Hand-over after the visit: remote keystation adapter

The customer runs data-entry offices whose keyboard stations sit far from the main computer. They want a desktop adapter: a mains-powered box with plug-in cards that collects data from the stations over coaxial cable and passes it on through two modems. They will take 2,000 a year and write the program themselves.

It ships with two cards and two coax lines. The offices grow, so it must take at least 15 further cards, each of 0.3 kg and 0.5 A at 5 V, held within 5%, and ten coax lines in all. Their printer option must fit too: up to three boards, 284 mm wide and 190 high, with ears 11 high that make them 288 wide at the top.

The stations have 50 ohm BNC plugs. The modems' cables end in 25-pin D sockets with 4-40 screws 47.04 mm apart. Mains is 115 V from a grounded three-pin outlet.

Desk space is 600 mm wide, 500 deep without the cord, and 350 high. One person carries it, so 20 kg at most. It will have 10 kg of modem and papers on top, plugs pushed in with 100 N, a cord tugged with 150 N, and people dragging it by its lower front edge with 100 N. It travels by van with its cards in: allow 5 g.

It runs all day, unattended. With every card in, air may leave 15 K warmer than the room. IEC 62368-1 applies, and a 12 mm finger must reach nothing live or moving. The operator needs a front mains switch that cuts both poles, three two-way selectors and two status lamps. A technician must be able to change a card on site with hand tools.

Factory cost should stay under 900 dollars with two cards. We make office electronics; there is no money for dedicated press dies, and one fitter builds each unit at a bench.

# The design

**What seventeen cards ask for**

Two cards now and fifteen later make seventeen; I give the cage twenty slots. The processor card needs 1.25 A at 5 V and every other card 0.5 A, so a full cage takes 1.25 + 19 × 0.5 = 10.75 A. Even seventeen cards take 9.25 A, more than one 8 A regulator gives. I therefore split the 5 V supply: one regulator feeds slots 1 to 10 with 5.75 A, the other feeds slots 11 to 20 with 5 A. With both fans the unit draws about 115 W.

The hard knocks are 100 N on a port, 150 N on the cord, 100 N at the panel's lower edge, and 5 g in the van, which throws each card forward with about 15 N.

**Cards upright, supply beside them**

The cards stand on edge in a cage 292 mm square, so that air can rise between them. Lying flat, they would bar its way. The supply could stand behind the cage, but its housing and cover are 86.5 mm deep. Added to a case of 451 mm, that makes 538, and the desk allows 500. Beside the cage there is room: cage, printer rack and supply stand in a row, in a case 510 mm wide.

**A plastic case, for the sake of the lift**

The two shells and the front panel have about 0.69 m² of wall. In 1.2 mm steel that weighs 6.5 kg, in 4 mm plastic 3.2 kg. With seventeen cards and three printer boards in, the unit weighs about 19.0 kg with plastic, so steel would bring it past 22. Shells, front panel and base are moulded in flame-retardant PC-ABS.

The inside must be light too. The cage's decks and sides are aluminium and weigh 1.4 kg; in steel they would weigh 4.1. A bought 24 V switch-mode supply of 0.4 kg at most feeds the regulators, where a transformer would weigh 2.1 kg. With steel and transformer the unit, loaded the same, would come to 23.4 kg, 3.4 over the limit. At 90% efficiency the 5 V regulators take 60 W for a full cage, and the 12 V one takes 24 W at its full 1 A; the supply gives 120 W.

**A front that leaves with the cover**

Cards must come out forwards, and a closed front wall would stop them. The front panel is therefore screwed to the upper shell, and the lower shell is open behind it from 63.5 mm above the desk. The cards begin at about 76 mm. Two screws at the rear free the upper shell; it slides forward, lifts off and takes the panel along. The lamps stand on the chassis and look through a window, so no wire ties the cover down.

The panel's ears lie behind the upper shell's wall and take the drag. A pull of 100 N at the lower edge, 128 mm below the ears, is balanced by the top flange 92 mm above them. That puts 239 N on the two ears, about 120 N each; pulled at a corner, one ear may take nearly all of it, so test it there.

**Slots formed in the deck itself**

Bought card guides would mean forty in each unit, 80,000 a year. The cost aim speaks against them. Each deck has lips raised from its own 1.5 mm aluminium, and one deck design serves as floor and, turned over, as ceiling. The front lips leave a 1.6 mm card 0.6 mm of play, the rear ones 1.0 mm. Guide pins on each header then centre the card. A bar slides up 7.5 mm in front of the cards, covers their lower 5 mm and is clamped by three screws. A finger hole in an ear at each card's front edge gives the pull.

**Air through a floor that may not drop fire**

At 15 K, 115 W need 115 / (1.2 × 1005 × 15) = 0.0064 m³/s, or 23 m³/h. Each of the two bought fans moves 127 m³/h in free air. One lies under the cage; the other hangs in the supply cover, because walls part the two spaces.

The floor under the base fan may have holes of 3 mm at most. The steel screen there has 660, which make 4,670 mm², against about 7,170 mm² in the fan's ring. The 8 mm gap under the floor is tighter still, with about 3,300 mm² round the inlet, yet 23 m³/h pass it at only 2 m/s. I accept the loss, since the fan has much in hand. Warm air leaves by two banks of slots in the upper shell, and more air enters by two banks low in the sides.

**A fan that must not sway its cover**

The supply fan turns at 2,350 / 60 = 39 times a second. Its cover is a folded aluminium sheet, which could answer at that rate. Two tabs on the cover's roof are therefore screwed to the end walls of the housing, and the housing is steel. I estimate the sway at about 70 Hz; the first run-up must show it.

**Mains, earth and ports**

A two-pole breaker is both mains switch and overload trip. It sits with three toggles in the base's front, under the panel's overhang. Filter, supply housing and rack are screwed to the floor screen metal on metal, and earth leads branch to the rest. The 24 V supply takes its earth from the housing, through its mounting screws.

The rear connector bracket is held at its foot and, through a lip, by the lower shell's screws. A 100 N push on the upper port then bends it with about 1,500 N·mm; with a free top it would be 4,500. Besides the two coax jacks, eleven plugged holes wait for more.

**Processes at 2,000 a year**

- Mouldings: 4 mm walls with draft. The vent slots run round the shells' edges, so they open along the pull and need no slides.
- Cage, screen, housing, rack and cover: turret punch and press brake, with small shared tools instead of dies. This asks for one sheet thickness in most pieces, and holes clear of the bends.
- Small brackets: laser and brake. Steel pieces are zinc-plated.
- Heat sinks: one extruded section, sawn, drilled and tapped.
- Boards: two copper sides.
- Bought: fans, breaker, toggles, filter, 24 V supply, connectors, nylon guides for the printer and supply boards, and fasteners.

**Order at the bench**

The base gets its feet and inserts, then the loaded switch bracket, the screen, the connector bracket, the filter and the base fan. The welded cage goes in with its backplane and is screwed from beneath. Rack, supply housing, 24 V supply and supply board follow, then the cards and the bar. The lower shell drops over six hooks, slides forward and takes two screws. The supply cover and the lamps go in, and the upper shell with its panel closes the unit.

**Check against the brief**

- Size: met, 510 × 451 × 302 mm over the rear screw heads, against 600 × 500 × 350.
- Mass: not shown yet. I estimate 13.6 kg as shipped, against 20. Fifteen further cards add 4.5 kg and three printer boards about 0.9, if each weighs as much as a card, which makes 19.0, or 19.9 with all twenty slots filled. That leaves little to spare, so ask the customer what the printer boards weigh, weigh the first sample full and test the cage's welds and threads at 5 g; the aluminium cage also costs more than a steel one.
- Further cards: met, 18 free slots.
- 5 V within 5%: to be tested. I estimate 4.75 V at the far cards with every tolerance at its end, which leaves no margin; thicker supply leads or backplane copper must be worked out before release.
- Ten coax lines: met, 13 holes; the eleven spare ones are round, so only the nut keeps a jack there from turning.
- Printer boards: met, three pairs of guides with 285 mm between their grooves.
- Station, modem and mains connections: met, 50 ohm BNC jacks, two 25-pin D plugs with 4-40 screws 47.04 mm apart, and a grounded NEMA 5-15P plug.
- 10 kg on top, plug push, cord tug, drag and 5 g: to be tested.
- Air 15 K warmer: to be tested with a full cage.
- All day, unattended: not shown. Work out the fans' life, and test the heat with each fan stopped.
- IEC 62368-1 and the 12 mm finger: to be tested. The vents are about 5 mm wide and the floor holes 3 mm; probe the base fan on the first sample.
- Front controls and lamps: met, a two-pole breaker, three two-way toggles and two LEDs.
- Changing a card: to be tested. The bar's screws lie only 2 mm above the lower shell's sill, so the driver must come in slightly tilted.
- 900 dollars: not costed; the parts list has to be priced first. The formed card lips, the shared deck and the absence of press dies serve it.

Three weak spots remain. Nothing stops a card from going in upside down, though its socket then misses the header. A card finds the rear lips blind, which is why they stand further apart. The coax screens are earthed, not isolated, so stations on another building's earth may bring hum. Ask the customer whether there are any; they would need insulated jacks.

design.py (build123d, millimetres) builds the pieces and their assembly, and ends with product, the parts list, where each made piece names the folder of its shop programs. Its other words: bodies: what moves as one, the first standing still; joins: how the copies of a body hold; joints: a tree, each at 0 in the pose drawn; holds_by: the pair that keeps a setting, or hand, or load; cables: drawn only; order: each copy with the way it comes from, and how far; show: about six seconds of the product at work; carries: the load of its use; yearly: how many are made in a year; spec: the ratings, loads, sizes and flows of such a product. Part 1 of 3:

FILE: design.py
"""Remote keystation adapter: a moulded desktop case round a 20-slot card cage and its power supply."""
import math
from build123d import *


# Case
CASE_W, CASE_D, CASE_R = 510, 424, 10  # at the seam
FOOT_H, SHELL_Z, SEAM_Z, TOP_Z = 8, 50, 178, 302
WALL, DRAFT = 4, 2
GROOVE_H, GROOVE_D = 4, 2  # shadow groove under the seam
LIP_T, LIP_H, LIP_Y, LIP_LEAD = 1.8, 3, (-190, 160), (1.2, 1.8)  # lap along the sides and its lead-in
SLOTS, SLOT_PITCH, SLOT_W = 33, 10.2, 5
TOP_SLOT_X, TOP_SLOT_H, LOW_SLOT_X, LOW_SLOT_H = 143, 28, 237, 36
TIE_X, TIE_H = 196, 7  # a rib under each top vent shares a push among its bars
SHELL_OPENING = (448, 374)
SIDE_RIB_Y, REAR_RIB_X = [k * SLOT_PITCH for k in (-12.5, -4.5, 4.5, 12.5)], (-110, -40, 40, 110)
HOOK_Y, HOOK_L, HOOK_NOSE, HOOK_H, HOOK_GAP = (-140, -10, 120), 10, 8, 12, WALL + 0.4
CATCH_X, CATCH_Y, CATCH_Z, TAB_T, TAB_H = 235.7, -192, 100, 3, 20  # panel tabs and their slots
TAB_L, TAB_NOSE, TAB_TIP = 15, 6, (1, 13)
INSERT_L, INSERT_HOLE, INSERT_BOSS = 8, {4: 5.6, 5: 6.4}, {4: 11.6, 5: 13.2}  # standard heat-set inserts
BRACKET_X, BRACKET_W, BRACKET_H, BRACKET_HOLE = 160, 40, 70, 20
MESH_T, MESH_X, MESH_L, MESH_LEG, MESH_Z = 0.8, (132, 245), 362, 26, 290
MESH_SCREWS = [(x, y) for x in (150, 228) for y in (-173, 173)]

# Front panel, about the middle of its back
PANEL_W, PANEL_H, PANEL_D, PANEL_R, PANEL_EDGE = 479, 220, 30, 8, 4
PANEL_Y, PANEL_Z = -204, SEAM_Z - GROOVE_H
PANEL_CREASE = 2  # the sides lean in by this from their middle
PANEL_SCREW_X, PANEL_SCREW_Y, PANEL_FLANGE = (-210, -70, 70, 210), -192, (450, 22)
EAR, EAR_AT, TAB_STOP = (7, 24, 2.8), (241, 18), (12, 9.8)  # what holds the panel against a pull and a push
BADGE, BADGE_AT, BADGE_SUNK = (132, 26, 0.8), (-116, 6), 0.6
WINDOW, LAMP_X, LAMP_Z, LAMP_PITCH = (18, 48), 165, 124, 24

# Base
BASE_W, BASE_D, BASE_R = 461, 387, 4  # at the rim
FLOOR_Z, PAD_Z = FOOT_H + WALL, 23  # the chassis lies on ribs and bosses at PAD_Z
PILOT_DEPTH = 19  # of the holes for thread-forming screws in the posts
FEET = [(x, y) for x in (-170, 170) for y in (-160, 135)]
HOOD_W, HOOD_Y, HOOD_Z, HOOD_SCREWS = 380, 168.5, 94, [(-150, 182), (150, 182)]  # over the rear ports
CONTROL_Z, BREAKER_X, BREAKER_TILT = 29, -152, 18
TOGGLE_X, TOGGLE_TILT = [-33 + 44 * k for k in (-1, 0, 1)], 10
BREAKER_HANDLE, TOGGLE_PADDLE = (11, 6, 24), (11, 3.5, 23)  # width, thickness, length

# Chassis
T, BEND_R, NOTCH = 1.5, 2, 6  # sheet, inside radius, and how far flanges stop short of a corner
VENT, VENT_PITCH = 5, 7  # square perforations
INLET_HOLE, INLET_PITCH, INLET_HOLES = 3, 4, (22, 30)  # under the base fan; 3 is the most in the floor of a fire enclosure, IEC 62368-1
CLEAR = {3: 3.4, 4: 4.5, 5: 5.5}
WIDE = {3: 3.7, 4: 5, 5: 6.5}  # where bends, welds or a long span lie between the screws
COLLAR = {3: 1.3, 5: 1.6}  # drawn out of the sheet round its threads
CLINCH_HOLE = {4: 5.4, 5: 6.4}
SCREEN_T, SCREEN_X, SCREEN_Y, SCREEN_STEP = 1, (-224, 220), (-162, 160), (76, -105)
CHASSIS_Z = PAD_Z + SCREEN_T
CAGE_X, CAGE_Y, CAGE_Z, CAGE_W, CAGE_D = -74, -16, 52, 292, 292
CAGE_FOOT, CAGE_BOLT, POST_D = 26, (14, 120), 24
PEG_D, PEG_H, PEG_Y = 4.6, 5, 129  # on the right posts; they locate the cage
SIDE_TAB, SIDE_TABS = (16, 24), {-1: (-66, 66), 1: (0,)}  # behind each side, for the backplane; the left ones clear the last header
EARTH_EAR, EARTH_EAR_AT = (26, 24), (16, 114)  # behind the left side
TRIM_D, TRIM_WALL, TRIM_L, REAR_TRIM_L, REAR_TRIM_Z = 8, 1.2, 160, 64, 54  # on the right side's cut edges; the rear ones above and below its tab
FRONT_Y, BACK_Y = CAGE_Y - CAGE_D / 2, CAGE_Y + CAGE_D / 2
CARD_SLOTS, CARD_PITCH, CARD_L, CARD_H, BOARD_T = 20, 13.5, 287.8, 180, 1.6
PULL_EAR, PULL_HOLE = (14, 40, 24), 20  # reach, root and tip; a finger hooks into it
GUIDE_L, GUIDE_H, GUIDE_GAP = 96, 2.5, {-58: 2.2, 58: 2.6}  # gap of the front and the rear lips, which a card finds blind
FLARE_L, FLARE_ANGLE, FLARE_GAP, FLARE_Y = 11.1, 25, 2, {-1: -123, 1: -110}  # lead-in left and right of each slot
DECK_Z, DECK_GAP, DECK_FLANGE, DECK_HOLE = 76, CARD_H + 0.8, 18, 10.5
DECK_SCREW_X = [42 * k for k in range(-3, 4)]
CAGE_TOP = DECK_Z + DECK_GAP + DECK_FLANGE
SLOT_X = [CARD_PITCH * ((CARD_SLOTS - 1) / 2 - k) for k in range(CARD_SLOTS)]  # slot 1 is at the right
BAR_L, BAR_Z, BAR_LIP, BAR_TRAVEL = 280, (-6, 16), 11, 7.5  # heights from its screws
BUS_ROWS, PIN_PITCH, BUS_GUIDE, HEADER_T = 32, 2.54, 46, 3.5
BACKPLANE_T, BACKPLANE_W, BACKPLANE_Z = 2.4, CAGE_W - 7, 48
BUS_Z = DECK_Z + DECK_GAP / 2
BUS_X = [x - BOARD_T / 2 - PIN_PITCH for x in SLOT_X]
BACKPLANE_SCREWS = [(x, side * (DECK_GAP / 2 + DECK_HOLE)) for side in (-1, 1) for x in DECK_SCREW_X] + [(side * (CAGE_W / 2 - DECK_HOLE), z) for side in (-1, 1) for z in SIDE_TABS[side]]
POWER_TABS = [(x, -112) for x in (21, -21, 63, -63, 105)]  # +5 V for slots 1 to 10 and for 11 to 20; 0, 0, +12 V
CARD_PLUGS = {"ribbon": (CARD_L - 13, 165), "panel": (CARD_L - 13, 55), "coax 1": (CARD_L - 9, 130), "coax 2": (CARD_L - 9, 118)}  # pin 1; the mouths stand at the edge
FAN_S, FAN_T, FAN_FLANGE, FAN_P, FAN_BORE, FAN_HUB, FAN_Z, FAN_TAB_Z = 120, 38, 5, 105, 115, 64, CHASSIS_Z + 1, 10
FAN_HOLES = [(x * FAN_P / 2, y * FAN_P / 2) for x in (-1, 1) for y in (-1, 1)]
FRAME_X, FRAME_Y = 109, 79  # ribs under the screen
SWITCH_T, SWITCH_Y, SWITCH_Z, SWITCH_FACE, SWITCH_FLANGE, SWITCH_SCREW = 2, -184.5, (13.5, 49), 200, (232, 26), (108, 16)
BREAKER_BODY, BREAKER_NECK, BREAKER_SCREW, TOGGLE_BODY = (32, 30, 38), (14, 21), 12, (14, 18, 14)
PORT_Y, PORT_FOOT, PORT_LIP, PORT_ROWS = 168, 28, 22, (44, 70)
DSUB_X, DSUB_SCREWS, COAX_X, CORD_X = 155, 47.04, (110, 86), -172  # 25-pin D: IEC 60807 shell size B
BUTTON_X, BLANK_X, BLANK = [58 - 23 * k for k in range(11)], [88 - 70 * k for k in range(4)], (58, 16)
FILTER_AT, FILTER_BODY, FILTER_EAR = (-174, 30), (50, 44, 26), 32  # out of a finger's reach from the spare ports
RACK_X, RACK_D, RACK_H, RACK_GUIDES, RACK_GUIDE_L, RACK_GUIDE_Z = 78, 52, 225, (13, 26.5, 40), 127, 140
RACK_SCREW_X, RACK_CLIP_Z, RACK_BOND_X = 33, 45, 20  # all its screws stand between two guides
RETAINER_X, RETAINER_W, RETAINER_L, RETAINER_HOLE = 27, 36, 32, 12
SUPPLY_X, SUPPLY_D, SUPPLY_H, SUPPLY_GUIDE_X, SUPPLY_GUIDE_L, SUPPLY_GUIDE_Z = 132, 83, 252, 10.8, 63.5, (128, 208)
GUIDE_PEG, GUIDE_SLOT = 4, 5  # a guide's upper peg snaps into a hole, its lower one into a slot of this length
WALL_FOOT, FOOT_SCREW_Y, SUPPLY_SCREW_X = 22, 133, (20, 66)
CLIP_D, CLIP_T, CLIP_REACH = 7, 1.2, 11  # cable clips: bundle, band, and from screw to bundle
POWER_X, POWER_BOARD, POWER_PITCH, BOND_Y = 43, (50.8, 101.6), (44.45, 95.25), 62  # a standard 2 x 4 inch supply; the housing's earth screws stand before and behind it
COVER_FLANGE, COVER_SCREW_X, COVER_FAN_Z, COVER_INLET_Z = 24, 73, 180, 50
ROOF_TAB, ROOF_NOTCH, ROOF_SCREW = (26, 25), (30, 7), (33, 237)  # the roof braces both end walls near the housing's back, so that the fan can't sway them
COVER_SCREW_Z = {-1: (90, 230), 1: (175, 230)}  # front and rear; a driver reaches the rear ones over the lower shell's rim
COVER_SCREWS = {side: [*[(COVER_SCREW_X, z) for z in heights], ROOF_SCREW] for side, heights in COVER_SCREW_Z.items()}
COVER_X = SUPPLY_D + BEND_R  # the supply cover's inner face
GROMMET_AT, GROMMET_HOLE = {-1: (46, 26), 1: (46, 80)}, 16  # front and rear wall
SUPPLY_BOARD, SUPPLY_EAR, STANDOFF_Y = (284, 160), (288, 11), (10, 130)
SUPPLY_BOARD_Z = SUPPLY_GUIDE_Z[1] + SUPPLY_GUIDE_L / 2 + SUPPLY_EAR[1] - SUPPLY_BOARD[1]
STANDOFF_D, STANDOFF_L = 4.2, SUPPLY_GUIDE_X - BOARD_T / 2
SINK_W, SINK_L, SINK_H, SINK_BASE, SINK_FINS, SINK_FIN = 60, 60, 27, 5, (10, 19.5, 29), 2
SINK_Y, SINK_HOLES, REGULATOR_Y = 120, (0, 20), -17
REGULATORS = {-38: 5, 38: 5, 104: 3}  # x and leads: two for 5 V, one for 12 V
LEAD_Y, LEAD_PITCH = -SINK_L / 2 - 2.5, {5: 1.7, 3: PIN_PITCH}  # where each regulator's leads enter the board, from its sink's middle
SUPPLY_PLUGS = {"24 V": (76, 12), "dc": (128, 34)}  # pin 1; above the 24 V supply's output, and beside the lower guide
LAMP_W, LAMP_FACE, LAMP_D, LAMP_FOOT, LAMP_SCREW, LAMP_HOLE = 30, 76, 67, 20, 49, 8
EARTH_X, SCREEN_EARTH, LUG_T = {"cord": -150, "port": -90, "switch": -110, "supply": 24}, [(-70, 100), (-45, -92)], 0.8
SWITCH_EARTH_Y = 14
LOCK_T, PLAIN_T, LARGE_T = {3: 0.4, 4: 0.5}, 0.8, 1  # washers

SLOT_Y = [SLOT_PITCH * (k - (SLOTS - 1) / 2) for k in range(SLOTS)]
CAGE_POSTS = [(CAGE_X + x * (CAGE_W / 2 - CAGE_BOLT[0]), CAGE_Y + y * CAGE_BOLT[1]) for x in (-1, 1) for y in (-1, 1)]
FAN_POSTS = [(CAGE_X + x, CAGE_Y + y) for x, y in FAN_HOLES]
SWITCH_POSTS = [(CAGE_X + side * SWITCH_SCREW[0], SWITCH_Y + SWITCH_SCREW[1]) for side in (-1, 1)]
SCREEN_SCREWS = [(CAGE_X + x, CAGE_Y - FRAME_Y) for x in (-FRAME_X, 70)]
PORT_SCREWS = [(x, PORT_Y - 19) for x in (-125, 0, 125)]
FILTER_SCREWS = [(FILTER_AT[0] + side * FILTER_EAR, FILTER_AT[1]) for side in (-1, 1)]
RACK_SCREWS = [(RACK_X + RACK_SCREW_X, CAGE_Y + side * FOOT_SCREW_Y) for side in (-1, 1)]
SUPPLY_SCREWS = [(SUPPLY_X + x, CAGE_Y + side * FOOT_SCREW_Y) for x in SUPPLY_SCREW_X for side in (-1, 1)]
BOND_SCREWS = [(SUPPLY_X + POWER_X, CAGE_Y + side * BOND_Y) for side in (-1, 1)]
POWER_SCREWS = [(POWER_X + x * POWER_PITCH[0] / 2, y * POWER_PITCH[1] / 2) for x in (-1, 1) for y in (-1, 1)]  # from the housing's origin
BOSSES = SCREEN_SCREWS + PORT_SCREWS + RACK_SCREWS + SUPPLY_SCREWS
SCREEN_NUTS = FILTER_SCREWS + BOND_SCREWS + [(RACK_X + RACK_BOND_X, CAGE_Y)]  # these parts are earthed to the screen, metal on metal
PANEL_SEAT = PANEL_Z + PANEL_H / 2 - 0.1  # top of the panel's drafted flange at its screws
INSERT_Z = HOOD_Z - T  # the connector bracket's lip lies between the two hoods
UP, DOWN, FRONT, BACK, LEFT, RIGHT = (0, 0, 1), (0, 0, -1), (0, -1, 0), (0, 1, 0), (-1, 0, 0), (1, 0, 0)
ON, UNDER = (Align.CENTER, Align.CENTER, Align.MIN), (Align.CENTER, Align.CENTER, Align.MAX)
CUT = Mode.SUBTRACT


def at(point, way=UP):
    """A place whose z axis points along way."""
    return Plane(point, x_dir=BACK if way[0] else RIGHT, z_dir=way).location


def drafted(w, d, start, way, length, draft=1, r=0):
    """A block that narrows from start along way; d None makes it round."""
    with BuildPart() as block:
        with BuildSketch(Plane(at(start, way))):
            Circle(w / 2) if d is None else RectangleRounded(w, d, r) if r else Rectangle(w, d)
        extrude(amount=length, taper=draft)
    return block.part


def insert_hole(d, z, way, depth):
    return drafted(INSERT_HOLE[d], None, (0, 0, z), way, depth, 0.6)


def bent(plane, middle, length, t=T, r=BEND_R):
    """A strip of sheet bent along its middle line, reaching length / 2 to both sides of the plane."""
    points = [Vector(p) for p in middle]
    ways = [(b - a).normalized() for a, b in zip(points, points[1:])]
    cuts = [0, *[(r + t / 2) * math.tan(math.radians(a.get_angle(b)) / 2) for a, b in zip(ways, ways[1:])], 0]  # what each bend takes of its legs
    with BuildPart() as strip:
        with BuildSketch(plane):
            with BuildLine():
                left, right = ([Line(points[k] + way * cuts[k] + way.cross(Vector(UP)) * side, points[k + 1] - way * cuts[k + 1] + way.cross(Vector(UP)) * side)
                                for k, way in enumerate(ways)] for side in (-t / 2, t / 2))
                for a, b in (*zip(left, left[1:]), *zip(right, right[1:])):
                    TangentArc(a @ 1, b @ 0, tangent=a % 1)
                Line(left[0] @ 0, right[0] @ 0)
                Line(left[-1] @ 1, right[-1] @ 1)
            make_face()
        extrude(amount=length / 2, both=True)
    return strip.part


def perforate(place, columns, rows):
    """Punches a field of square vents in the piece that is being built."""
    with Locations(place), GridLocations(VENT_PITCH, VENT_PITCH, columns, rows):
        Box(VENT, VENT, 3 * T, mode=CUT)


def collar(d):
    """Draws a tapped collar down from z = 0 in the sheet that is being built."""
    Cylinder((d + T) / 2, T + COLLAR[d], align=UNDER)
    Cylinder(d / 2, T + COLLAR[d], align=UNDER, mode=CUT)


def rear_wall(x, side, inset=0):
    """A place on the leaning rear wall, at a cover bracket's upper (1) or lower (-1) screw; z points out."""
    return Pos(x, CASE_D / 2, SEAM_Z) * Rot(side * DRAFT, 0, 0) * at((0, -inset, side * BRACKET_HOLE), BACK)


def end_walls(x, z, inset):
    """The same place on the front and on the rear wall of a deck or channel; z points out of it."""
    return [at((x, side * (CAGE_D / 2 - inset), z), (0, side, 0)) for side in (-1, 1)]


# ---------------------------------------------------------------- mouldings
def tub(inset, z):
    """The outside (inset 0) or the inside of a shell, from the seam to the height z."""
    way = UP if z > SEAM_Z else DOWN
    with BuildPart() as body:
        add(drafted(CASE_W - 2 * inset, CASE_D - 2 * inset, (0, 0, SEAM_Z), way, abs(z - SEAM_Z) - inset, DRAFT))
        fillet(body.edges() - body.faces().sort_by(Axis((0, 0, 0), way))[0].edges(), CASE_R - inset)
    return body.part


def panel_outline(grow):
    w, h = PANEL_W / 2 + grow, PANEL_H / 2 + grow
    with BuildSketch() as outline:
        Polygon((w, 0), (w - PANEL_CREASE, h), (PANEL_CREASE - w, h), (-w, 0), (PANEL_CREASE - w, -h), (w - PANEL_CREASE, -h), align=None)
        fillet([v for v in outline.vertices() if abs(v.Y) > 1], PANEL_R + grow)
    return outline.sketch


def panel_opening():
    with BuildPart() as opening:
        with BuildSketch(Plane(at((0, PANEL_Y + 3, PANEL_Z), FRONT))):
            add(panel_outline(0.5))
        extrude(amount=PANEL_D)
    return opening.part


def upper_inside():
    with BuildPart() as inside:
        add(tub(WALL, TOP_Z))
        add(drafted(CASE_W - 2 * (WALL - LIP_T - 0.3), CASE_D - 2 * CASE_R, (0, 0, SEAM_Z), UP, LIP_H))  # rebate for the lips
        add(panel_opening() & tub(0, TOP_Z))
    return inside.part


def make_upper_shell(drilled=True):
    roof = TOP_Z - WALL
    with BuildPart() as shell:
        add(tub(0, TOP_Z))
        add(upper_inside(), mode=CUT)
        with Locations([(side * CASE_W / 2, y) for side in (-1, 1) for y in SLOT_Y]):
            add(drafted(CASE_W - 2 * TOP_SLOT_X, SLOT_W, (0, 0, TOP_Z), DOWN, TOP_SLOT_H, 0.6), mode=CUT)
        with Locations((-TIE_X, 0), (TIE_X, 0)):
            add(drafted(2.4, (SLOTS + 1) * SLOT_PITCH, (0, 0, roof), DOWN, TIE_H))
        with Locations([(x, PANEL_SCREW_Y) for x in PANEL_SCREW_X]):  # bosses for the panel's inserts
            add(drafted(INSERT_BOSS[4], None, (0, 0, roof), DOWN, roof - PANEL_SEAT))
            add(insert_hole(4, PANEL_SEAT, UP, roof - PANEL_SEAT), mode=CUT)
        with Locations([(side * x, y) for side in (-1, 1) for x, y in MESH_SCREWS]):  # bosses for the meshes
            add(drafted(8, None, (0, 0, roof), DOWN, roof - MESH_Z))
            with Locations((0, 0, MESH_Z)):
                Cylinder(1.4, 9.4, align=ON, mode=CUT)
        if drilled:
            with Locations([rear_wall(x, 1) for x in (-BRACKET_X, BRACKET_X)]):
                Cylinder(CLEAR[5] / 2, 3 * WALL, mode=CUT)
    return shell.part


def lower_inside():
    floor, height = SHELL_Z + WALL, SEAM_Z - SHELL_Z - WALL
    with BuildPart() as inside:
        add(tub(WALL, SHELL_Z))
        add(drafted(HOOD_W + 2 + 2 * WALL, 100, (0, HOOD_Y + 53, SHELL_Z), UP, HOOD_Z + WALL - SHELL_Z), mode=CUT)  # hood
        add(panel_opening() & tub(0, SHELL_Z))
        with Locations([(side * CASE_W / 2, y) for side in (-1, 1) for y in SIDE_RIB_Y]):  # ribs
            add(drafted(32, 3.2, (0, 0, floor), UP, height - 16, 0.5), mode=CUT)
        with Locations([(x, CASE_D / 2) for x in REAR_RIB_X]):
            add(drafted(2.8, 30, (0, 0, HOOD_Z + WALL), UP, 60, 0.6), mode=CUT)
        with Locations([(side * CASE_W / 2, CATCH_Y) for side in (-1, 1)]):  # plates for the panel's tabs
            add(drafted(56, 4.4, (0, 0, floor), UP, CATCH_Z + TAB_H - floor), mode=CUT)
    return inside.part


def catch_slot(side):
    return drafted(TAB_T + 2, TAB_H + 2.8, (side * CATCH_X, CATCH_Y - 50, CATCH_Z), BACK, 54, 0.6)


def make_lower_shell(drilled=True):
    neck = SEAM_Z - GROOVE_H
    with BuildPart() as shell:
        add(tub(0, SHELL_Z))
        split(bisect_by=Plane.XY.offset(neck), keep=Keep.BOTTOM)
        add(drafted(CASE_W - 2 * GROOVE_D, CASE_D - 2 * GROOVE_D, (0, 0, neck), UP, GROOVE_H, 1, CASE_R - GROOVE_D))
        add(lower_inside(), mode=CUT)
        with BuildSketch(Plane.XZ.offset(-LIP_Y[1])):
            with Locations((CASE_W / 2 - WALL, SEAM_Z)):
                Polygon((0, 0), (LIP_T, 0), (LIP_T, LIP_H - LIP_LEAD[1]), (LIP_T - LIP_LEAD[0], LIP_H), (0, LIP_H), align=None)
            mirror(about=Plane.YZ)
        extrude(amount=LIP_Y[1] - LIP_Y[0], dir=FRONT)
        add(drafted(*SHELL_OPENING, (0, 0, SHELL_Z), UP, WALL, 1, 4), mode=CUT)
        add(drafted(HOOD_W + 2, 100, (0, HOOD_Y + 45, SHELL_Z), UP, HOOD_Z - SHELL_Z), mode=CUT)
        with Locations([(side * CASE_W / 2, y) for side in (-1, 1) for y in SLOT_Y]):
            add(drafted(CASE_W - 2 * LOW_SLOT_X, SLOT_W + 0.3, (0, 0, SHELL_Z), UP, LOW_SLOT_H, 0.6), mode=CUT)
        with Locations([(side * SHELL_OPENING[0] / 2, y - HOOK_L + 0.5) for side in (-1, 1) for y in HOOK_Y]):  # the hooks pass here
            add(drafted(16, HOOK_L + HOOK_NOSE + 2, (0, 0, SHELL_Z), UP, WALL), mode=CUT)
        with Locations([(x, y, HOOD_Z) for x, y in HOOD_SCREWS]):
            Cylinder(CLEAR[5] / 2, WALL, align=ON, mode=CUT)
        add([catch_slot(-1), catch_slot(1)], mode=CUT)
        if drilled:
            with Locations([rear_wall(x, -1) for x in (-BRACKET_X, BRACKET_X)]):
                Cylinder(CLEAR[5] / 2, 3 * WALL, mode=CUT)
    return shell.part


def panel_body(inset):
    with BuildPart() as body:
        add(panel_outline(-inset))
        extrude(amount=PANEL_D - inset, taper=DRAFT)
        fillet(body.faces().sort_by(Axis.Z)[-1].edges(), 0.6 if inset else PANEL_EDGE)
    return body.part

def panel_tab():
    """Its tapered nose finds the slot in the lower shell."""
    with BuildPart() as tab:
        add(drafted(TAB_T, TAB_H, (0, 0, 0), DOWN, TAB_L, 0.6))
        with BuildSketch(Plane(at((0, 0, -TAB_L - TAB_NOSE), DOWN))) as tip:
            Rectangle(*TAB_TIP)
        loft([tab.faces().sort_by(Axis.Z)[0], tip.face()])
    return tab.part

def make_front_panel():
    flange_y = (PANEL_H - WALL) / 2
    with BuildPart() as panel:
        add(panel_body(0))
        add(panel_body(WALL), mode=CUT)
        add(drafted(*WINDOW, (LAMP_X, LAMP_Z - PANEL_Z, PANEL_D), DOWN, WALL, 2, 2), mode=CUT)
        add(drafted(BADGE[0] + 0.6, BADGE[1] + 0.6, (*BADGE_AT, PANEL_D), DOWN, BADGE_SUNK, 2, 1.3), mode=CUT)
        with Locations([(x, 0) for x in (-200, -30, 110)]):  # ribs
            add(drafted(2.4, PANEL_H - WALL - 2, (0, 0, PANEL_D - WALL), DOWN, 10))
        add(drafted(PANEL_FLANGE[0], WALL, (0, flange_y, 0), DOWN, PANEL_FLANGE[1], 0.5))  # flange with four open slots
        for x in PANEL_SCREW_X:
            add(drafted(CLEAR[4] + 0.2, 3 * WALL, (x, flange_y, -PANEL_FLANGE[1]), UP, PANEL_FLANGE[1] + PANEL_Y - PANEL_SCREW_Y + 2.5, 0.6), mode=CUT)
        for side in (-1, 1):
            add(Pos(side * CATCH_X, CATCH_Z - PANEL_Z) * panel_tab())
            add(drafted(TAB_T, TAB_H + TAB_STOP[0], (side * CATCH_X, CATCH_Z - PANEL_Z - TAB_STOP[0] / 2, 0), DOWN, TAB_STOP[1], 0.6))
            add(drafted(*EAR[:2], (side * EAR_AT[0], EAR_AT[1], 0), UP, EAR[2]))  # lies behind the upper shell's front wall
    return panel.part


def base_inside():
    return drafted(BASE_W - 2 * WALL, BASE_D - 2 * WALL, (0, 0, SHELL_Z), DOWN, SHELL_Z - FLOOR_Z, 1, 1)


def base_hollows():
    """What is open from below: the recess for the rear ports and the insides of the tall posts."""
    with BuildPart() as hollows:
        add(drafted(HOOD_W - 2 * WALL, 40, (0, HOOD_Y + 18.5, FOOT_H), UP, INSERT_Z - WALL - FOOT_H))
        with Locations(CAGE_POSTS):
            add(drafted(POST_D - 2 * WALL + 2, None, (0, 0, FOOT_H), UP, CAGE_Z - WALL - FOOT_H))
        with Locations(SWITCH_POSTS):
            add(drafted(4.6, None, (0, 0, FOOT_H), UP, SWITCH_Z[1] - SWITCH_T - PILOT_DEPTH - 3 - FOOT_H))
    return hollows.part


def control_openings():
    start = -BASE_D / 2 - 30
    return [drafted(BREAKER_HANDLE[0] + 3, 25, (BREAKER_X, start, CONTROL_Z), BACK, 36),
            *[drafted(TOGGLE_PADDLE[0] + 3, 14, (x, start, CONTROL_Z), BACK, 36) for x in TOGGLE_X]]


def hook_gaps(side):
    """The room under the hooks' noses, with a lead-in for the lower shell's flange."""
    with BuildPart() as gaps:
        with BuildSketch(Plane.YZ.offset(side * (BASE_W / 2 - WALL))):
            with Locations([(y, SHELL_Z) for y in HOOK_Y]):
                Polygon((0, 0), (HOOK_NOSE + 2, 0), (HOOK_NOSE + 2, HOOK_GAP + 2), (HOOK_NOSE - 2, HOOK_GAP), (0, HOOK_GAP), align=None)
        extrude(amount=side * (30 + WALL))
    return gaps.solids()


def make_base():
    hood_d, rib_h = BASE_D / 2 - 0.8 - HOOD_Y, PAD_Z - FLOOR_Z
    with BuildPart() as base:
        add(drafted(BASE_W, BASE_D, (0, 0, SHELL_Z), DOWN, SHELL_Z - FOOT_H, 1, BASE_R))
        add(base_inside(), mode=CUT)
        add(control_openings(), mode=CUT)
        add(drafted(HOOD_W, hood_d, (0, HOOD_Y + hood_d / 2, FOOT_H), UP, INSERT_Z - FOOT_H))
        add(drafted(HOOD_W, 10, (0, HOOD_Y - 0.5, FOOT_H), UP, PAD_Z - FOOT_H))  # sill
        for x in (-FRAME_X, -FAN_P / 2, FAN_P / 2, FRAME_X):
            add(drafted(2.6, 2 * FRAME_Y, (CAGE_X + x, CAGE_Y, FLOOR_Z), UP, rib_h))
        for y in (CAGE_Y - FRAME_Y, CAGE_Y + FRAME_Y, PORT_SCREWS[0][1]):
            add(drafted(BASE_W - WALL - 2, 2.6, (0, y, FLOOR_Z), UP, rib_h))
        for x, _ in (RACK_SCREWS + SUPPLY_SCREWS)[::2]:
            add(drafted(2.6, PORT_SCREWS[0][1] - FRONT_Y, (x, (PORT_SCREWS[0][1] + FRONT_Y) / 2, FLOOR_Z), UP, rib_h))
        for places, top in ((BOSSES, PAD_Z), (SWITCH_POSTS, SWITCH_Z[1] - SWITCH_T)):
            with Locations(places):
                add(drafted(9.4, None, (0, 0, FLOOR_Z), UP, top - FLOOR_Z, 0.6))
                add(drafted(3.4, None, (0, 0, top), DOWN, min(top - FLOOR_Z + 1, PILOT_DEPTH), 0.55), mode=CUT)
        with Locations(FAN_POSTS):
            add(drafted(INSERT_BOSS[4], None, (0, 0, FLOOR_Z), UP, FAN_Z - FLOOR_Z))
            add(insert_hole(4, FAN_Z, DOWN, FAN_Z - FLOOR_Z), mode=CUT)
        with Locations(CAGE_POSTS):
            add(drafted(POST_D + 1.5, None, (0, 0, FLOOR_Z), UP, CAGE_Z - FLOOR_Z))
            Cylinder(WIDE[5] / 2, CAGE_Z, align=ON, mode=CUT)
        with Locations([(CAGE_POSTS[-1][0], CAGE_Y + y) for y in (-PEG_Y, PEG_Y)]):
            add(drafted(PEG_D, None, (0, 0, CAGE_Z), UP, PEG_H, 10))
        add(base_hollows(), mode=CUT)
        with Locations(HOOD_SCREWS):
            add(drafted(INSERT_BOSS[5], None, (0, 0, INSERT_Z - WALL), DOWN, 9))
            add(insert_hole(5, INSERT_Z, DOWN, INSERT_L + 2), mode=CUT)
        add(drafted(*(n * INLET_PITCH for n in INLET_HOLES), (CAGE_X, CAGE_Y, FOOT_H), UP, WALL, 1, 3), mode=CUT)
        for side in (-1, 1):
            with Locations([(side * (BASE_W - WALL) / 2, y + (HOOK_NOSE - HOOK_L) / 2) for y in HOOK_Y]):
                add(drafted(WALL, HOOK_L + HOOK_NOSE, (0, 0, SHELL_Z), UP, HOOK_H))
            add(hook_gaps(side), mode=CUT)
    return base.part


def make_badge():
    with BuildPart() as badge:
        with BuildSketch():
            RectangleRounded(*BADGE[:2], 1)
        extrude(amount=BADGE[2])
    return badge.part


def make_vent_mesh():
    """Its top face lies on z = 0, and its leg hangs inside the side slots."""
    x = MESH_X[1] - MESH_T / 2
    with BuildPart() as mesh:
        add(bent(Plane.XZ, [(MESH_X[0], -MESH_T / 2), (x, -MESH_T / 2), (x, -MESH_LEG)], MESH_L, MESH_T, 1))
        with Locations(MESH_SCREWS):
            Cylinder(CLEAR[4] / 2, 3 * T, mode=CUT)
        perforate(at((x, 0, -MESH_LEG / 2 - 1), RIGHT), 48, 2)
        perforate((sum(MESH_X) / 2, 0), 15, 48)
    return mesh.part


def make_cover_bracket():
    """Bent to the two shells' draft; its origin is the seam's inner edge."""
    lean = BRACKET_H / 2 * math.tan(math.radians(DRAFT))
    with BuildPart() as bracket:
        add(bent(Plane.YZ, [(-T / 2 - lean, -BRACKET_H / 2), (-T / 2, 0), (-T / 2 - lean, BRACKET_H / 2)], BRACKET_W))
        with Locations([Pos(0, WALL - CASE_D / 2, -SEAM_Z) * rear_wall(0, side, WALL) for side in (-1, 1)]):
            Cylinder(CLINCH_HOLE[5] / 2, 4 * T, mode=CUT)
    return bracket.part


def make_base_screen():
    (x0, x1), (y0, y1), (xs, ys) = SCREEN_X, SCREEN_Y, SCREEN_STEP
    with BuildPart() as screen:
        with BuildSketch():
            Polygon((x0, ys), (xs, ys), (xs, y0), (x1, y0), (x1, y1), (x0, y1), align=None)
            for places, d in ((BOSSES, WIDE[4]), (SCREEN_NUTS, CLINCH_HOLE[4]), (FAN_POSTS, 13), (CAGE_POSTS[1::2], POST_D + 4), (SCREEN_EARTH, 4)):
                with Locations(places):
                    Circle(d / 2, mode=CUT)
        extrude(amount=SCREEN_T)
        with Locations((CAGE_X, CAGE_Y)), GridLocations(INLET_PITCH, INLET_PITCH, *INLET_HOLES):
            Cylinder(INLET_HOLE / 2, 3 * T, mode=CUT)
    return screen.part


def d_shape(w, h, r):
    with BuildSketch() as shape:
        Trapezoid(w, h, 80, rotation=180)
        fillet(shape.vertices(), r)
    return shape.sketch


def make_connector_bracket():
    """Its origin is the foot of its outer face; the shell screws hold its lip against a plug's push."""
    low, high, lip = (z - CHASSIS_Z for z in (*PORT_ROWS, HOOD_Z - T / 2))
    with BuildPart() as bracket:
        add(bent(Plane.YZ, [(-PORT_FOOT, T / 2), (-T / 2, T / 2), (-T / 2, lip), (PORT_LIP, lip)], HOOD_W - 2))
        with BuildSketch(Plane.XZ):
            with Locations((DSUB_X, low), (DSUB_X, high)):  # rear-mount cut-out for 25-pin D
                add(d_shape(42.5, 11, 3))
                with GridLocations(DSUB_SCREWS, 0, 2, 1):
                    Circle(1.55)
            with Locations([(x, high) for x in COAX_X]):  # BNC bulkhead hole
                add(flatted(9.7, 8.9))
            with Locations((CORD_X, low)):
                add(flatted(14, 12.6))
            with Locations([(x, high) for x in BUTTON_X]):
                Circle(5)
            with Locations([(x, low) for x in BLANK_X]):
                Rectangle(*BLANK)
        extrude(amount=T, mode=CUT)
        with Locations([(x, y - PORT_Y) for x, y in PORT_SCREWS]):
            Cylinder(WIDE[4] / 2, T, align=ON, mode=CUT)
        with Locations([(x, y - PORT_Y, lip) for x, y in HOOD_SCREWS]):
            Cylinder(CLEAR[5] / 2, T, mode=CUT)
        with Locations([(EARTH_X[stud], PORT_SCREWS[0][1] - PORT_Y) for stud in ("cord", "port")]):
            Cylinder(2, T, align=ON, mode=CUT)
    return bracket.part


def flatted(d, flats):
    with BuildSketch() as shape:
        Circle(d / 2)
        Rectangle(d, flats, mode=Mode.INTERSECT)
    return shape.sketch


def make_switch_bracket():
    """Its origin lies on the floor, under the middle of its face."""
    top = SWITCH_Z[1] - SWITCH_T / 2
    with BuildPart() as bracket:
        add(bent(Plane.YZ, [(SWITCH_T / 2, SWITCH_Z[0]), (SWITCH_T / 2, top), (SWITCH_FLANGE[1], top)], SWITCH_FACE, SWITCH_T))
        with Locations((0, (SWITCH_FLANGE[1] + NOTCH) / 2, top)):
            Box(SWITCH_FLANGE[0], SWITCH_FLANGE[1] - NOTCH, SWITCH_T)
        with BuildSketch(Plane.XZ):
            with Locations((BREAKER_X - CAGE_X, CONTROL_Z)):
                Rectangle(BREAKER_NECK[0] + 0.4, BREAKER_NECK[1] + 0.4)
                with GridLocations(2 * BREAKER_SCREW, 0, 2, 1):
                    Circle(CLEAR[3] / 2)
            with Locations([(x - CAGE_X, CONTROL_Z) for x in TOGGLE_X]):
                Rectangle(TOGGLE_BODY[0] + 0.2, TOGGLE_BODY[1] + 0.2)
        extrude(amount=-SWITCH_T, mode=CUT)
        with Locations([(side * SWITCH_SCREW[0], SWITCH_SCREW[1], top) for side in (-1, 1)]):
            Cylinder(WIDE[4] / 2, SWITCH_T, mode=CUT)
        with Locations((EARTH_X["switch"] - CAGE_X, SWITCH_EARTH_Y, top)):
            Cylinder(2, SWITCH_T, mode=CUT)
    return bracket.part


def flare(x, side):
    """The rear end of a slot's lead-in, on its inner face. Two neighbours' lead-ins overlap, and shut the lane between their slots."""
    return Pos(x + side * FLARE_GAP / 2, FLARE_Y[side], -T) * Rot(0, 0, side * FLARE_ANGLE)


def make_cage_deck():
    """The cards slide on z = 0 between lanced lips until the guide pins lift them; the openings beside the lips pass the air."""
    x, y = CAGE_W / 2 - 1.5 * T, (CAGE_D - T) / 2
    with BuildPart() as deck:
        for plane, half, length in ((Plane.XZ, x, CAGE_D - 2 * NOTCH), (Plane.YZ, y, CAGE_W - 2 * T - 2 * NOTCH)):
            add(bent(plane, [(-half, -DECK_FLANGE), (-half, -T / 2), (half, -T / 2), (half, -DECK_FLANGE)], length))
        for middle, gap in GUIDE_GAP.items():
            with Locations([(u, middle, -T) for u in SLOT_X]):
                with GridLocations(gap + 2 * T + GUIDE_H, 0, 2, 1):
                    Box(GUIDE_H, GUIDE_L, T, align=ON, mode=CUT)
                with GridLocations(gap + T, 0, 2, 1):
                    Box(T, GUIDE_L, T + GUIDE_H, align=ON)
        for side in (-1, 1):
            with Locations([flare(u, side) for u in SLOT_X]):
                with Locations((side * (T + GUIDE_H / 2), -FLARE_L / 2)):
                    Box(GUIDE_H, FLARE_L, T, align=ON, mode=CUT)
                with Locations((side * T / 2, -FLARE_L / 2)):
                    Box(T, FLARE_L, T + GUIDE_H, align=ON)
        with Locations([place for x in DECK_SCREW_X for place in end_walls(x, -DECK_HOLE, 0)]):
            collar(3)
    return deck.part


def make_cage_side(hand):
    """The left (-1) or the right (1) side; its origin is the foot of its outer face."""
    inward, rear = -hand, CAGE_D / 2
    x = inward * T / 2
    with BuildPart() as side:
        add(bent(Plane.XZ, [(inward * CAGE_FOOT, T / 2), (x, T / 2), (x, CAGE_TOP - CAGE_Z)], CAGE_D))
        for z in (BUS_Z - CAGE_Z + tab for tab in SIDE_TABS[hand]):
            with Locations((x, rear, z)):
                Box(T, 3 * NOTCH, SIDE_TAB[1] + 3 * NOTCH, mode=CUT)  # relief
            add(bent(Plane.XY.offset(z), [(x, rear - 2 * NOTCH), (x, rear - T / 2), (inward * SIDE_TAB[0], rear - T / 2)], SIDE_TAB[1]))
            with Locations(at((inward * DECK_HOLE, rear, z), BACK)):
                collar(3)
        with Locations([at((inward * CAGE_BOLT[0], y, 0), DOWN) for y in (-CAGE_BOLT[1], CAGE_BOLT[1])]):
            collar(5)
        if hand > 0:
            with Locations([(inward * CAGE_BOLT[0], y) for y in (-PEG_Y, PEG_Y)]):
                Cylinder(CLEAR[5] / 2, T, align=ON, mode=CUT)
        else:  # the ear stands clear of the welded cage, so that a press can set its stud
            with Locations((x, rear + EARTH_EAR[0] / 2, EARTH_EAR_AT[1])):
                Box(T, *EARTH_EAR)
            with Locations(at((x, rear + EARTH_EAR_AT[0], EARTH_EAR_AT[1]), RIGHT)):
                Cylinder(2, T, mode=CUT)
    return side.part


def make_retaining_bar():
    """Drawn up, in front of the cards; its slots let it drop below the deck."""
    with BuildPart() as bar:
        add(bent(Plane.YZ, [(-T / 2, BAR_Z[0]), (-T / 2, BAR_Z[1] - T / 2), (-BAR_LIP, BAR_Z[1] - T / 2)], BAR_L))
        with BuildSketch(Plane.XZ):
            with Locations([(x, BAR_TRAVEL / 2) for x in DECK_SCREW_X[::3]]):
                SlotCenterToCenter(BAR_TRAVEL, CLEAR[3], rotation=90)
        extrude(amount=T, mode=CUT)
    return bar.part


def guide_pegs(length):
    return (8 - length / 2, length / 2 - 8)


def channel(depth, height, screws_x, guides, guide_l):
    """An upright back with a floor and two end walls, which stand on feet of their own; its origin is the middle of the back's foot."""
    y = (CAGE_D - T) / 2
    with BuildPart() as body:
        add(bent(Plane.XY.offset((height + NOTCH) / 2), [(depth, -y), (T / 2, -y), (T / 2, y), (depth, y)], height - NOTCH))
        add(bent(Plane.XZ, [(depth - NOTCH, T / 2), (T / 2, T / 2), (T / 2, height)], CAGE_D - 2 * WALL_FOOT - 2 * NOTCH))
        for side in (-1, 1):
            foot = [(side * (CAGE_D / 2 - WALL_FOOT), T / 2), (side * y, T / 2), (side * y, height)]
            add(bent(Plane.YZ.offset((depth + NOTCH) / 2), foot, depth - NOTCH))
            with Locations([(x, side * FOOT_SCREW_Y) for x in screws_x]):
                Cylinder(WIDE[4] / 2, T, align=ON, mode=CUT)
        lower, upper = guide_pegs(guide_l)
        with BuildSketch(Plane.XZ):
            with Locations([(x, z + upper) for x, z in guides]):
                Circle(GUIDE_PEG / 2)
            with Locations([(x, z + lower) for x, z in guides]):
                SlotOverall(GUIDE_SLOT, GUIDE_PEG, rotation=90)
        extrude(amount=CAGE_D / 2, both=True, mode=CUT)
    return body.part


def make_expansion_rack():
    with BuildPart() as rack:
        add(channel(RACK_D, RACK_H, [RACK_SCREW_X], [(x, RACK_GUIDE_Z) for x in RACK_GUIDES], RACK_GUIDE_L))
        with Locations(end_walls(RACK_SCREW_X, RACK_H - RETAINER_HOLE, 0)[0], *end_walls(RACK_SCREW_X, RACK_CLIP_Z, 0)):
            Cylinder(CLINCH_HOLE[4] / 2, T, align=UNDER, mode=CUT)
        with Locations((RACK_BOND_X, 0)):
            Cylinder(WIDE[4] / 2, T, align=ON, mode=CUT)
    return rack.part


def make_card_retainer():
    """Its lip comes down on a card that hangs in the rack by ears, like the supply board; its origin is its screw."""
    top = RETAINER_HOLE + BEND_R + T / 2
    lip = RACK_GUIDE_Z + RACK_GUIDE_L / 2 + SUPPLY_EAR[1] + 1 - (RACK_H - RETAINER_HOLE)
    with BuildPart() as retainer:
        add(bent(Plane.YZ.offset(RETAINER_X - RACK_SCREW_X), [(-T / 2, -10), (-T / 2, top), (RETAINER_L, top), (RETAINER_L, lip)], RETAINER_W))
        Cylinder(CLEAR[4] / 2, 4 * T, rotation=(90, 0, 0), mode=CUT)
    return retainer.part

def make_supply_housing():
    with BuildPart() as housing:
        add(channel(SUPPLY_D, SUPPLY_H, SUPPLY_SCREW_X, [(SUPPLY_GUIDE_X, z) for z in SUPPLY_GUIDE_Z], SUPPLY_GUIDE_L))
        for side in (-1, 1):
            with BuildSketch(Plane.XZ.offset(-side * (CAGE_D - T) / 2)):
                with Locations(COVER_SCREWS[side]):
                    Circle(CLINCH_HOLE[4] / 2)
                with Locations((ROOF_SCREW[0], SUPPLY_H)):  # clears the bend of the roof's tab
                    Rectangle(*ROOF_NOTCH, align=(Align.CENTER, Align.MAX))
                with Locations(GROMMET_AT[side]):
                    Circle(GROMMET_HOLE / 2)
                if side < 0:
                    with Locations([(LAMP_X - SUPPLY_X, LAMP_Z - CHASSIS_Z + z) for z in (-LAMP_SCREW, LAMP_SCREW)]):
                        Circle(CLINCH_HOLE[4] / 2)
                    with Locations((EARTH_X["supply"], GROMMET_AT[side][1])):
                        Circle(2)
            extrude(amount=T / 2, both=True, mode=CUT)
        with Locations(POWER_SCREWS):
            Cylinder(STANDOFF_D / 2, T, align=ON, mode=CUT)
        with Locations([(POWER_X, side * BOND_Y) for side in (-1, 1)]):
            Cylinder(WIDE[4] / 2, T, align=ON, mode=CUT)
        with Locations([at((0, 0, SUPPLY_BOARD_Z + y), RIGHT) for y in STANDOFF_Y]):
            Cylinder(STANDOFF_D / 2, T, align=ON, mode=CUT)
    return housing.part


def cover_screws(inset):
    return [end_walls(x, z, inset)[side > 0] for side in (-1, 1) for x, z in COVER_SCREWS[side]]


def make_supply_cover():
    """Shares the housing's origin. Its upper field is the fan's screen, its lower one the inlet."""
    x, y, top = COVER_X + T / 2, (CAGE_D + T) / 2, SUPPLY_H + T / 2
    with BuildPart() as cover:
        add(bent(Plane.XY.offset(SUPPLY_H / 2), [(x - COVER_FLANGE, -y), (x, -y), (x, y), (x - COVER_FLANGE, y)], SUPPLY_H - 2 * NOTCH))
        add(bent(Plane.XZ, [(x, NOTCH), (x, top), (0, top)], CAGE_D - 2 * NOTCH + 2 * T))
        add(bent(Plane.YZ.offset(ROOF_SCREW[0]), [(-y, top - ROOF_TAB[1]), (-y, top), (y, top), (y, top - ROOF_TAB[1])], ROOF_TAB[0]))
        with Locations([at((x, u, COVER_FAN_Z + v), RIGHT) for u, v in FAN_HOLES]):
            Cylinder(CLEAR[4] / 2, 3 * T, mode=CUT)
        with Locations(cover_screws(0)):
            Cylinder(WIDE[4] / 2, 3 * T, mode=CUT)
        perforate(at((x, 0, COVER_FAN_Z), RIGHT), 15, 12)
        perforate(at((x, 0, COVER_INLET_Z), RIGHT), 30, 6)
    return cover.part


def make_lamp_bracket():
    z, foot = (LAMP_FACE - T) / 2, LAMP_FACE / 2 + LAMP_FOOT
    with BuildPart() as bracket:
        add(bent(Plane.YZ, [(-T / 2, -foot), (-T / 2, -z), (T / 2 - LAMP_D, -z), (T / 2 - LAMP_D, z), (-T / 2, z), (-T / 2, foot)], LAMP_W))
        with BuildSketch(Plane.XZ):
            for pitch, d in ((2 * LAMP_SCREW, WIDE[4]), (LAMP_PITCH, LAMP_HOLE)):
                with GridLocations(0, pitch, 1, 2):
                    Circle(d / 2)
        extrude(amount=LAMP_D, mode=CUT)
    return bracket.part


# ---------------------------------------------------------------- boards and heat sinks
def card_outline():
    reach, root, tip = PULL_EAR
    ear = [(CARD_L + x, (CARD_H + y) / 2) for x, y in ((0, -root), (reach, -tip), (reach, tip), (0, root))]
    return [(0, 0), (CARD_L, 0), *ear, (CARD_L, CARD_H), (0, CARD_H)]


def make_card():
    """Processor card and coax card: the bus socket sits at x = 0, and the ear in line with it stands out of the cage."""
    with BuildPart() as card:
        with BuildSketch():
            Polygon(*card_outline(), align=None)
            with Locations((CARD_L, CARD_H / 2)):
                Circle(PULL_HOLE / 2, mode=CUT)
        extrude(amount=BOARD_T)
    return card.part


def make_backplane():
    """Its origin is the middle of the bus; the headers stand on its top side."""
    with BuildPart() as board:
        with Locations((0, (BACKPLANE_Z + CAGE_TOP) / 2 - BUS_Z)):
            Box(BACKPLANE_W, CAGE_TOP - BACKPLANE_Z, BACKPLANE_T, align=ON)
        with Locations(BACKPLANE_SCREWS):
            Cylinder(WIDE[3] / 2, BACKPLANE_T, align=ON, mode=CUT)  # set so that a card plugs in freely
        with Locations(POWER_TABS):
            Cylinder(2.15 / 2, BACKPLANE_T, align=ON, mode=CUT)
    return board.part


def make_supply_board():
    """Hangs by its two ears on the upper guides; two standoffs steady its middle."""
    with BuildPart() as board:
        with BuildSketch():
            Rectangle(*SUPPLY_BOARD, align=(Align.CENTER, Align.MIN))
            with Locations((0, SUPPLY_BOARD[1])):
                Rectangle(*SUPPLY_EAR, align=(Align.CENTER, Align.MAX))
            with Locations([(x, SINK_Y + y) for x in REGULATORS for y in SINK_HOLES]):
                Circle(1.6, mode=CUT)
            with Locations([(0, y) for y in STANDOFF_Y]):
                Circle(WIDE[3] / 2, mode=CUT)
            for x, leads in REGULATORS.items():
                with Locations((x, SINK_Y + LEAD_Y)), GridLocations(LEAD_PITCH[leads], 0, leads, 1):
                    Circle(0.55, mode=CUT)
        extrude(amount=BOARD_T)
    return board.part


def sink_section():
    with BuildSketch() as section:
        Rectangle(SINK_W, SINK_BASE, align=(Align.CENTER, Align.MIN))
        with Locations([(side * x, 0) for x in SINK_FINS for side in (-1, 1)]):
            Rectangle(SINK_FIN, SINK_H, align=(Align.CENTER, Align.MIN))
    return section.sketch


def make_heat_sink():
    with BuildPart() as sink:
        with BuildSketch(Plane.XZ):
            add(sink_section())
        extrude(amount=SINK_L / 2, both=True)
        with Locations([(0, y) for y in (REGULATOR_Y, *SINK_HOLES)]):
            Cylinder(1.5, SINK_BASE, align=ON, mode=CUT)  # tapped M3
    return sink.part


# ---------------------------------------------------------------- bought parts, modelled simply
def make_screw(d, length, head, high, socket=False):
    with BuildPart() as screw:
        Cylinder(head / 2, high, align=ON)
        fillet(screw.edges().group_by(Axis.Z)[-1], 0.4 if socket else high / 2)
        Cylinder(d / 2, length, align=UNDER)
        with BuildSketch(Plane.XY.offset(high)):
            if socket:
                RegularPolygon(0.4 * d, 6, major_radius=False)
            else:
                Rectangle(d, d / 5)
                Rectangle(d / 5, d)
        extrude(amount=-0.55 * high, mode=CUT)
    return screw.part


def turned(*profile):
    """A round part from its (radius, z) outline."""
    with BuildPart() as part:
        with BuildSketch(Plane.XZ):
            Polygon(*profile, align=None)
        revolve(axis=Axis.Z)
    return part.part


def make_clinch_nut(d, body):
    shank = CLINCH_HOLE[d] / 2
    return turned((d / 2, -0.9), (shank, -0.9), (shank, 0), (body / 2, 0), (body / 2, 2), (d / 2, 2))


def sleeve(bore, outside, length):
    return turned((bore / 2, 0), (outside / 2, 0), (outside / 2, length), (bore / 2, length))


def make_insert(d):
    """Drawn as melted in, filling its hole."""
    with BuildPart() as insert:
        add(insert_hole(d, 0, DOWN, INSERT_L))
        Cylinder(d / 2, INSERT_L, align=UNDER, mode=CUT)
    return insert.part


def make_nut(d, flats, high):
    with BuildPart() as nut:
        with BuildSketch():
            RegularPolygon(flats / 2, 6, major_radius=False)
            Circle(d / 2, mode=CUT)
        extrude(amount=high)
    return nut.part


def make_ring_lug():
    with BuildPart() as lug:
        Cylinder(4, LUG_T, align=ON)
        with Locations((5, 0)):
            Box(6, 3, LUG_T, align=ON)
        with Locations(at((7, 0, 2.2), RIGHT)):
            Cylinder(2.15, 10, align=ON)
        Cylinder(2.15, LUG_T, align=ON, mode=CUT)
    return lug.part


def make_cable_clip():
    """Its origin is its screw; the bundle runs along y."""
    with BuildPart() as clip:
        with BuildSketch(Plane.XZ):
            with Locations((-CLIP_REACH, 0)):
                Rectangle(CLIP_REACH + 5, 2 * CLIP_T, align=Align.MIN)
                with Locations((0, CLIP_D / 2 + CLIP_T)):
                    Circle(CLIP_D / 2 + CLIP_T)
                    Circle(CLIP_D / 2, mode=CUT)
        extrude(amount=5, both=True)
        Cylinder(2.2, 2 * CLIP_T, align=ON, mode=CUT)
    return clip.part


def make_grommet():
    with BuildPart() as grommet:
        with Locations((0, 0, 0), (0, 0, -T - 2)):
            Cylinder(9.5, 2, align=ON)
        fillet(grommet.edges(), 0.8)
        Cylinder(GROMMET_HOLE / 2, T, align=UNDER)
        Cylinder(6, 8, mode=CUT)
    return grommet.part


def make_fan_frame():
    """Air leaves through the struts at z = 0; two supply tabs stand at the -y side."""
    with BuildPart() as frame:
        with BuildSketch(Plane.XY, Plane.XY.offset(FAN_T - FAN_FLANGE)):
            RectangleRounded(FAN_S, FAN_S, 6)
            with Locations(FAN_HOLES):
                Circle(2.15, mode=CUT)
        extrude(amount=FAN_FLANGE)
        Cylinder(FAN_S / 2 - 0.2, FAN_T, align=ON)
        Cylinder(FAN_BORE / 2, FAN_T, align=ON, mode=CUT)
        Cylinder(FAN_HUB / 2, 5, align=ON)
        with PolarLocations((FAN_HUB + FAN_BORE) / 4, 3, -90):
            Box((FAN_BORE - FAN_HUB) / 2 + 2, 5, 5, align=ON)
        with Locations([(x, -FAN_S / 2 - 3, FAN_TAB_Z) for x in (-4, 4)]):
            Box(2.8, 8, 0.5)
    return frame.part


def make_fan_rotor():
    with BuildPart() as rotor:
        with Locations((0, 0, 5.4)):
            Cylinder(FAN_HUB / 2, FAN_T - 6, align=ON)
        with PolarLocations(FAN_HUB / 2 + 7, 5), Locations(Location((0, 0, FAN_T / 2 + 2.5), (40, 0, 0))):
            Box(29, 38, 1.5)
    return rotor.part


def lever(size, tilt):
    """A switch's paddle on its hub, tipped up by tilt."""
    w, t, length = size
    with BuildPart() as paddle:
        with Locations(Rot(-tilt, 0, 0)):
            Box(w, t, length, align=ON)
        fillet(paddle.edges().filter_by(Axis.X).sort_by(Axis.Z)[-2:], t / 4)
        Cylinder(t / 2 + 1, w, rotation=(0, 90, 0))
    return paddle.part


def lever_seat(size, tilt):
    """The room in which a paddle swings; its flanks are the stops."""
    w, t, length = size
    with BuildPart() as seat:
        with Locations([Rot(angle, 0, 0) for angle in (-tilt, 0, tilt)]):
            Box(w + 0.2, t, length, align=ON)
        Cylinder(t / 2 + 1.05, w + 0.2, rotation=(0, 90, 0))
    return seat.part


BREAKER_TABS = [(x, y, -BREAKER_BODY[2] - 8) for y in (8, -8) for x in (-8, 8)]  # line L, N; load L, N
TOGGLE_TABS = [(0, y, -TOGGLE_BODY[2] - 4) for y in (-5, 0, 5)]
FILTER_TABS = [(x, side * (FILTER_BODY[1] / 2 + 8), 14) for side in (1, -1) for x in (-12, 12)]  # line L, N; load L, N
POWER_TERMINALS = [(x, side * POWER_BOARD[1] / 2, 7) for side in (-1, 1) for x in (-5, 5)]  # mains L, N; +24 V, 0


def make_breaker_body():
    with BuildPart() as body:
        Box(*BREAKER_BODY, align=UNDER)
        Box(*BREAKER_NECK, 6, align=ON)
        add(lever_seat(BREAKER_HANDLE, BREAKER_TILT), mode=CUT)
        with GridLocations(2 * BREAKER_SCREW, 0, 2, 1):
            Cylinder(1.5, 7, align=UNDER, mode=CUT)
        with Locations(BREAKER_TABS):
            Box(6.3, 0.8, 8, align=ON)
    return body.part


def make_toggle_body():
    w, h, d = TOGGLE_BODY
    with BuildPart() as body:
        Box(w, h, d, align=UNDER)
        Box(w, h, SWITCH_T, align=ON)
        with Locations((0, 0, SWITCH_T)):
            Box(w + 3, h + 3, 3, align=ON)  # bezel
        with BuildSketch(Plane.YZ):  # snap wings
            Polygon((-h / 2 - 0.6, 0), (-h / 2, -6), (h / 2, -6), (h / 2 + 0.6, 0), align=None)
        extrude(amount=3, both=True)
        add(lever_seat(TOGGLE_PADDLE, TOGGLE_TILT), mode=CUT)
        with Locations(TOGGLE_TABS):
            Box(1.6, 0.8, 4, align=ON)
    return body.part


def make_filter():
    with BuildPart() as can:
        Box(*FILTER_BODY, align=ON)
        fillet(can.edges().filter_by(Axis.Z), 4)
        Box(2 * FILTER_EAR + 12, 14, T, align=ON)
        with GridLocations(2 * FILTER_EAR, 0, 2, 1):
            Cylinder(CLEAR[4] / 2, T, align=ON, mode=CUT)
        with Locations([(x, y - math.copysign(4, y), z) for x, y, z in FILTER_TABS]):
            Box(6.3, 8, 0.8)
    return can.part


def make_power_supply():
    """Open-frame 24 V supply; its mains terminals stand at the -y end, its output at the other."""
    with BuildPart() as supply:
        Box(*POWER_BOARD, BOARD_T, align=ON)
        with GridLocations(*POWER_PITCH, 2, 2):
            Cylinder(CLEAR[3] / 2, BOARD_T, align=ON, mode=CUT)
        Box(36, 78, 27, align=ON)  # components
        with Locations([(0, side * (POWER_BOARD[1] / 2 - 5), 0) for side in (-1, 1)]):
            Box(26, 10, 12, align=ON)  # terminals
    return supply.part


def make_regulator(leads):
    """TO-220, lying on the sink with its leads bent down through the board; the origin is its screw."""
    end = LEAD_Y - REGULATOR_Y
    with BuildPart() as chip:
        with Locations((0, -5)):
            Box(10, 15.6, 1.3, align=ON)
        with Locations((0, -8.3)):
            Box(10, 9, 4.5, align=ON)
        Cylinder(1.8, 1.3, align=ON, mode=CUT)
        with Locations((0, end, 3)), GridLocations(LEAD_PITCH[leads], 0, leads, 1):
            Box(0.7, -12 - end, 0.5, align=(Align.CENTER, Align.MIN, Align.MAX))
            Cylinder(0.5, 3 + SINK_BASE + BOARD_T + 1, align=UNDER)
    return chip.part
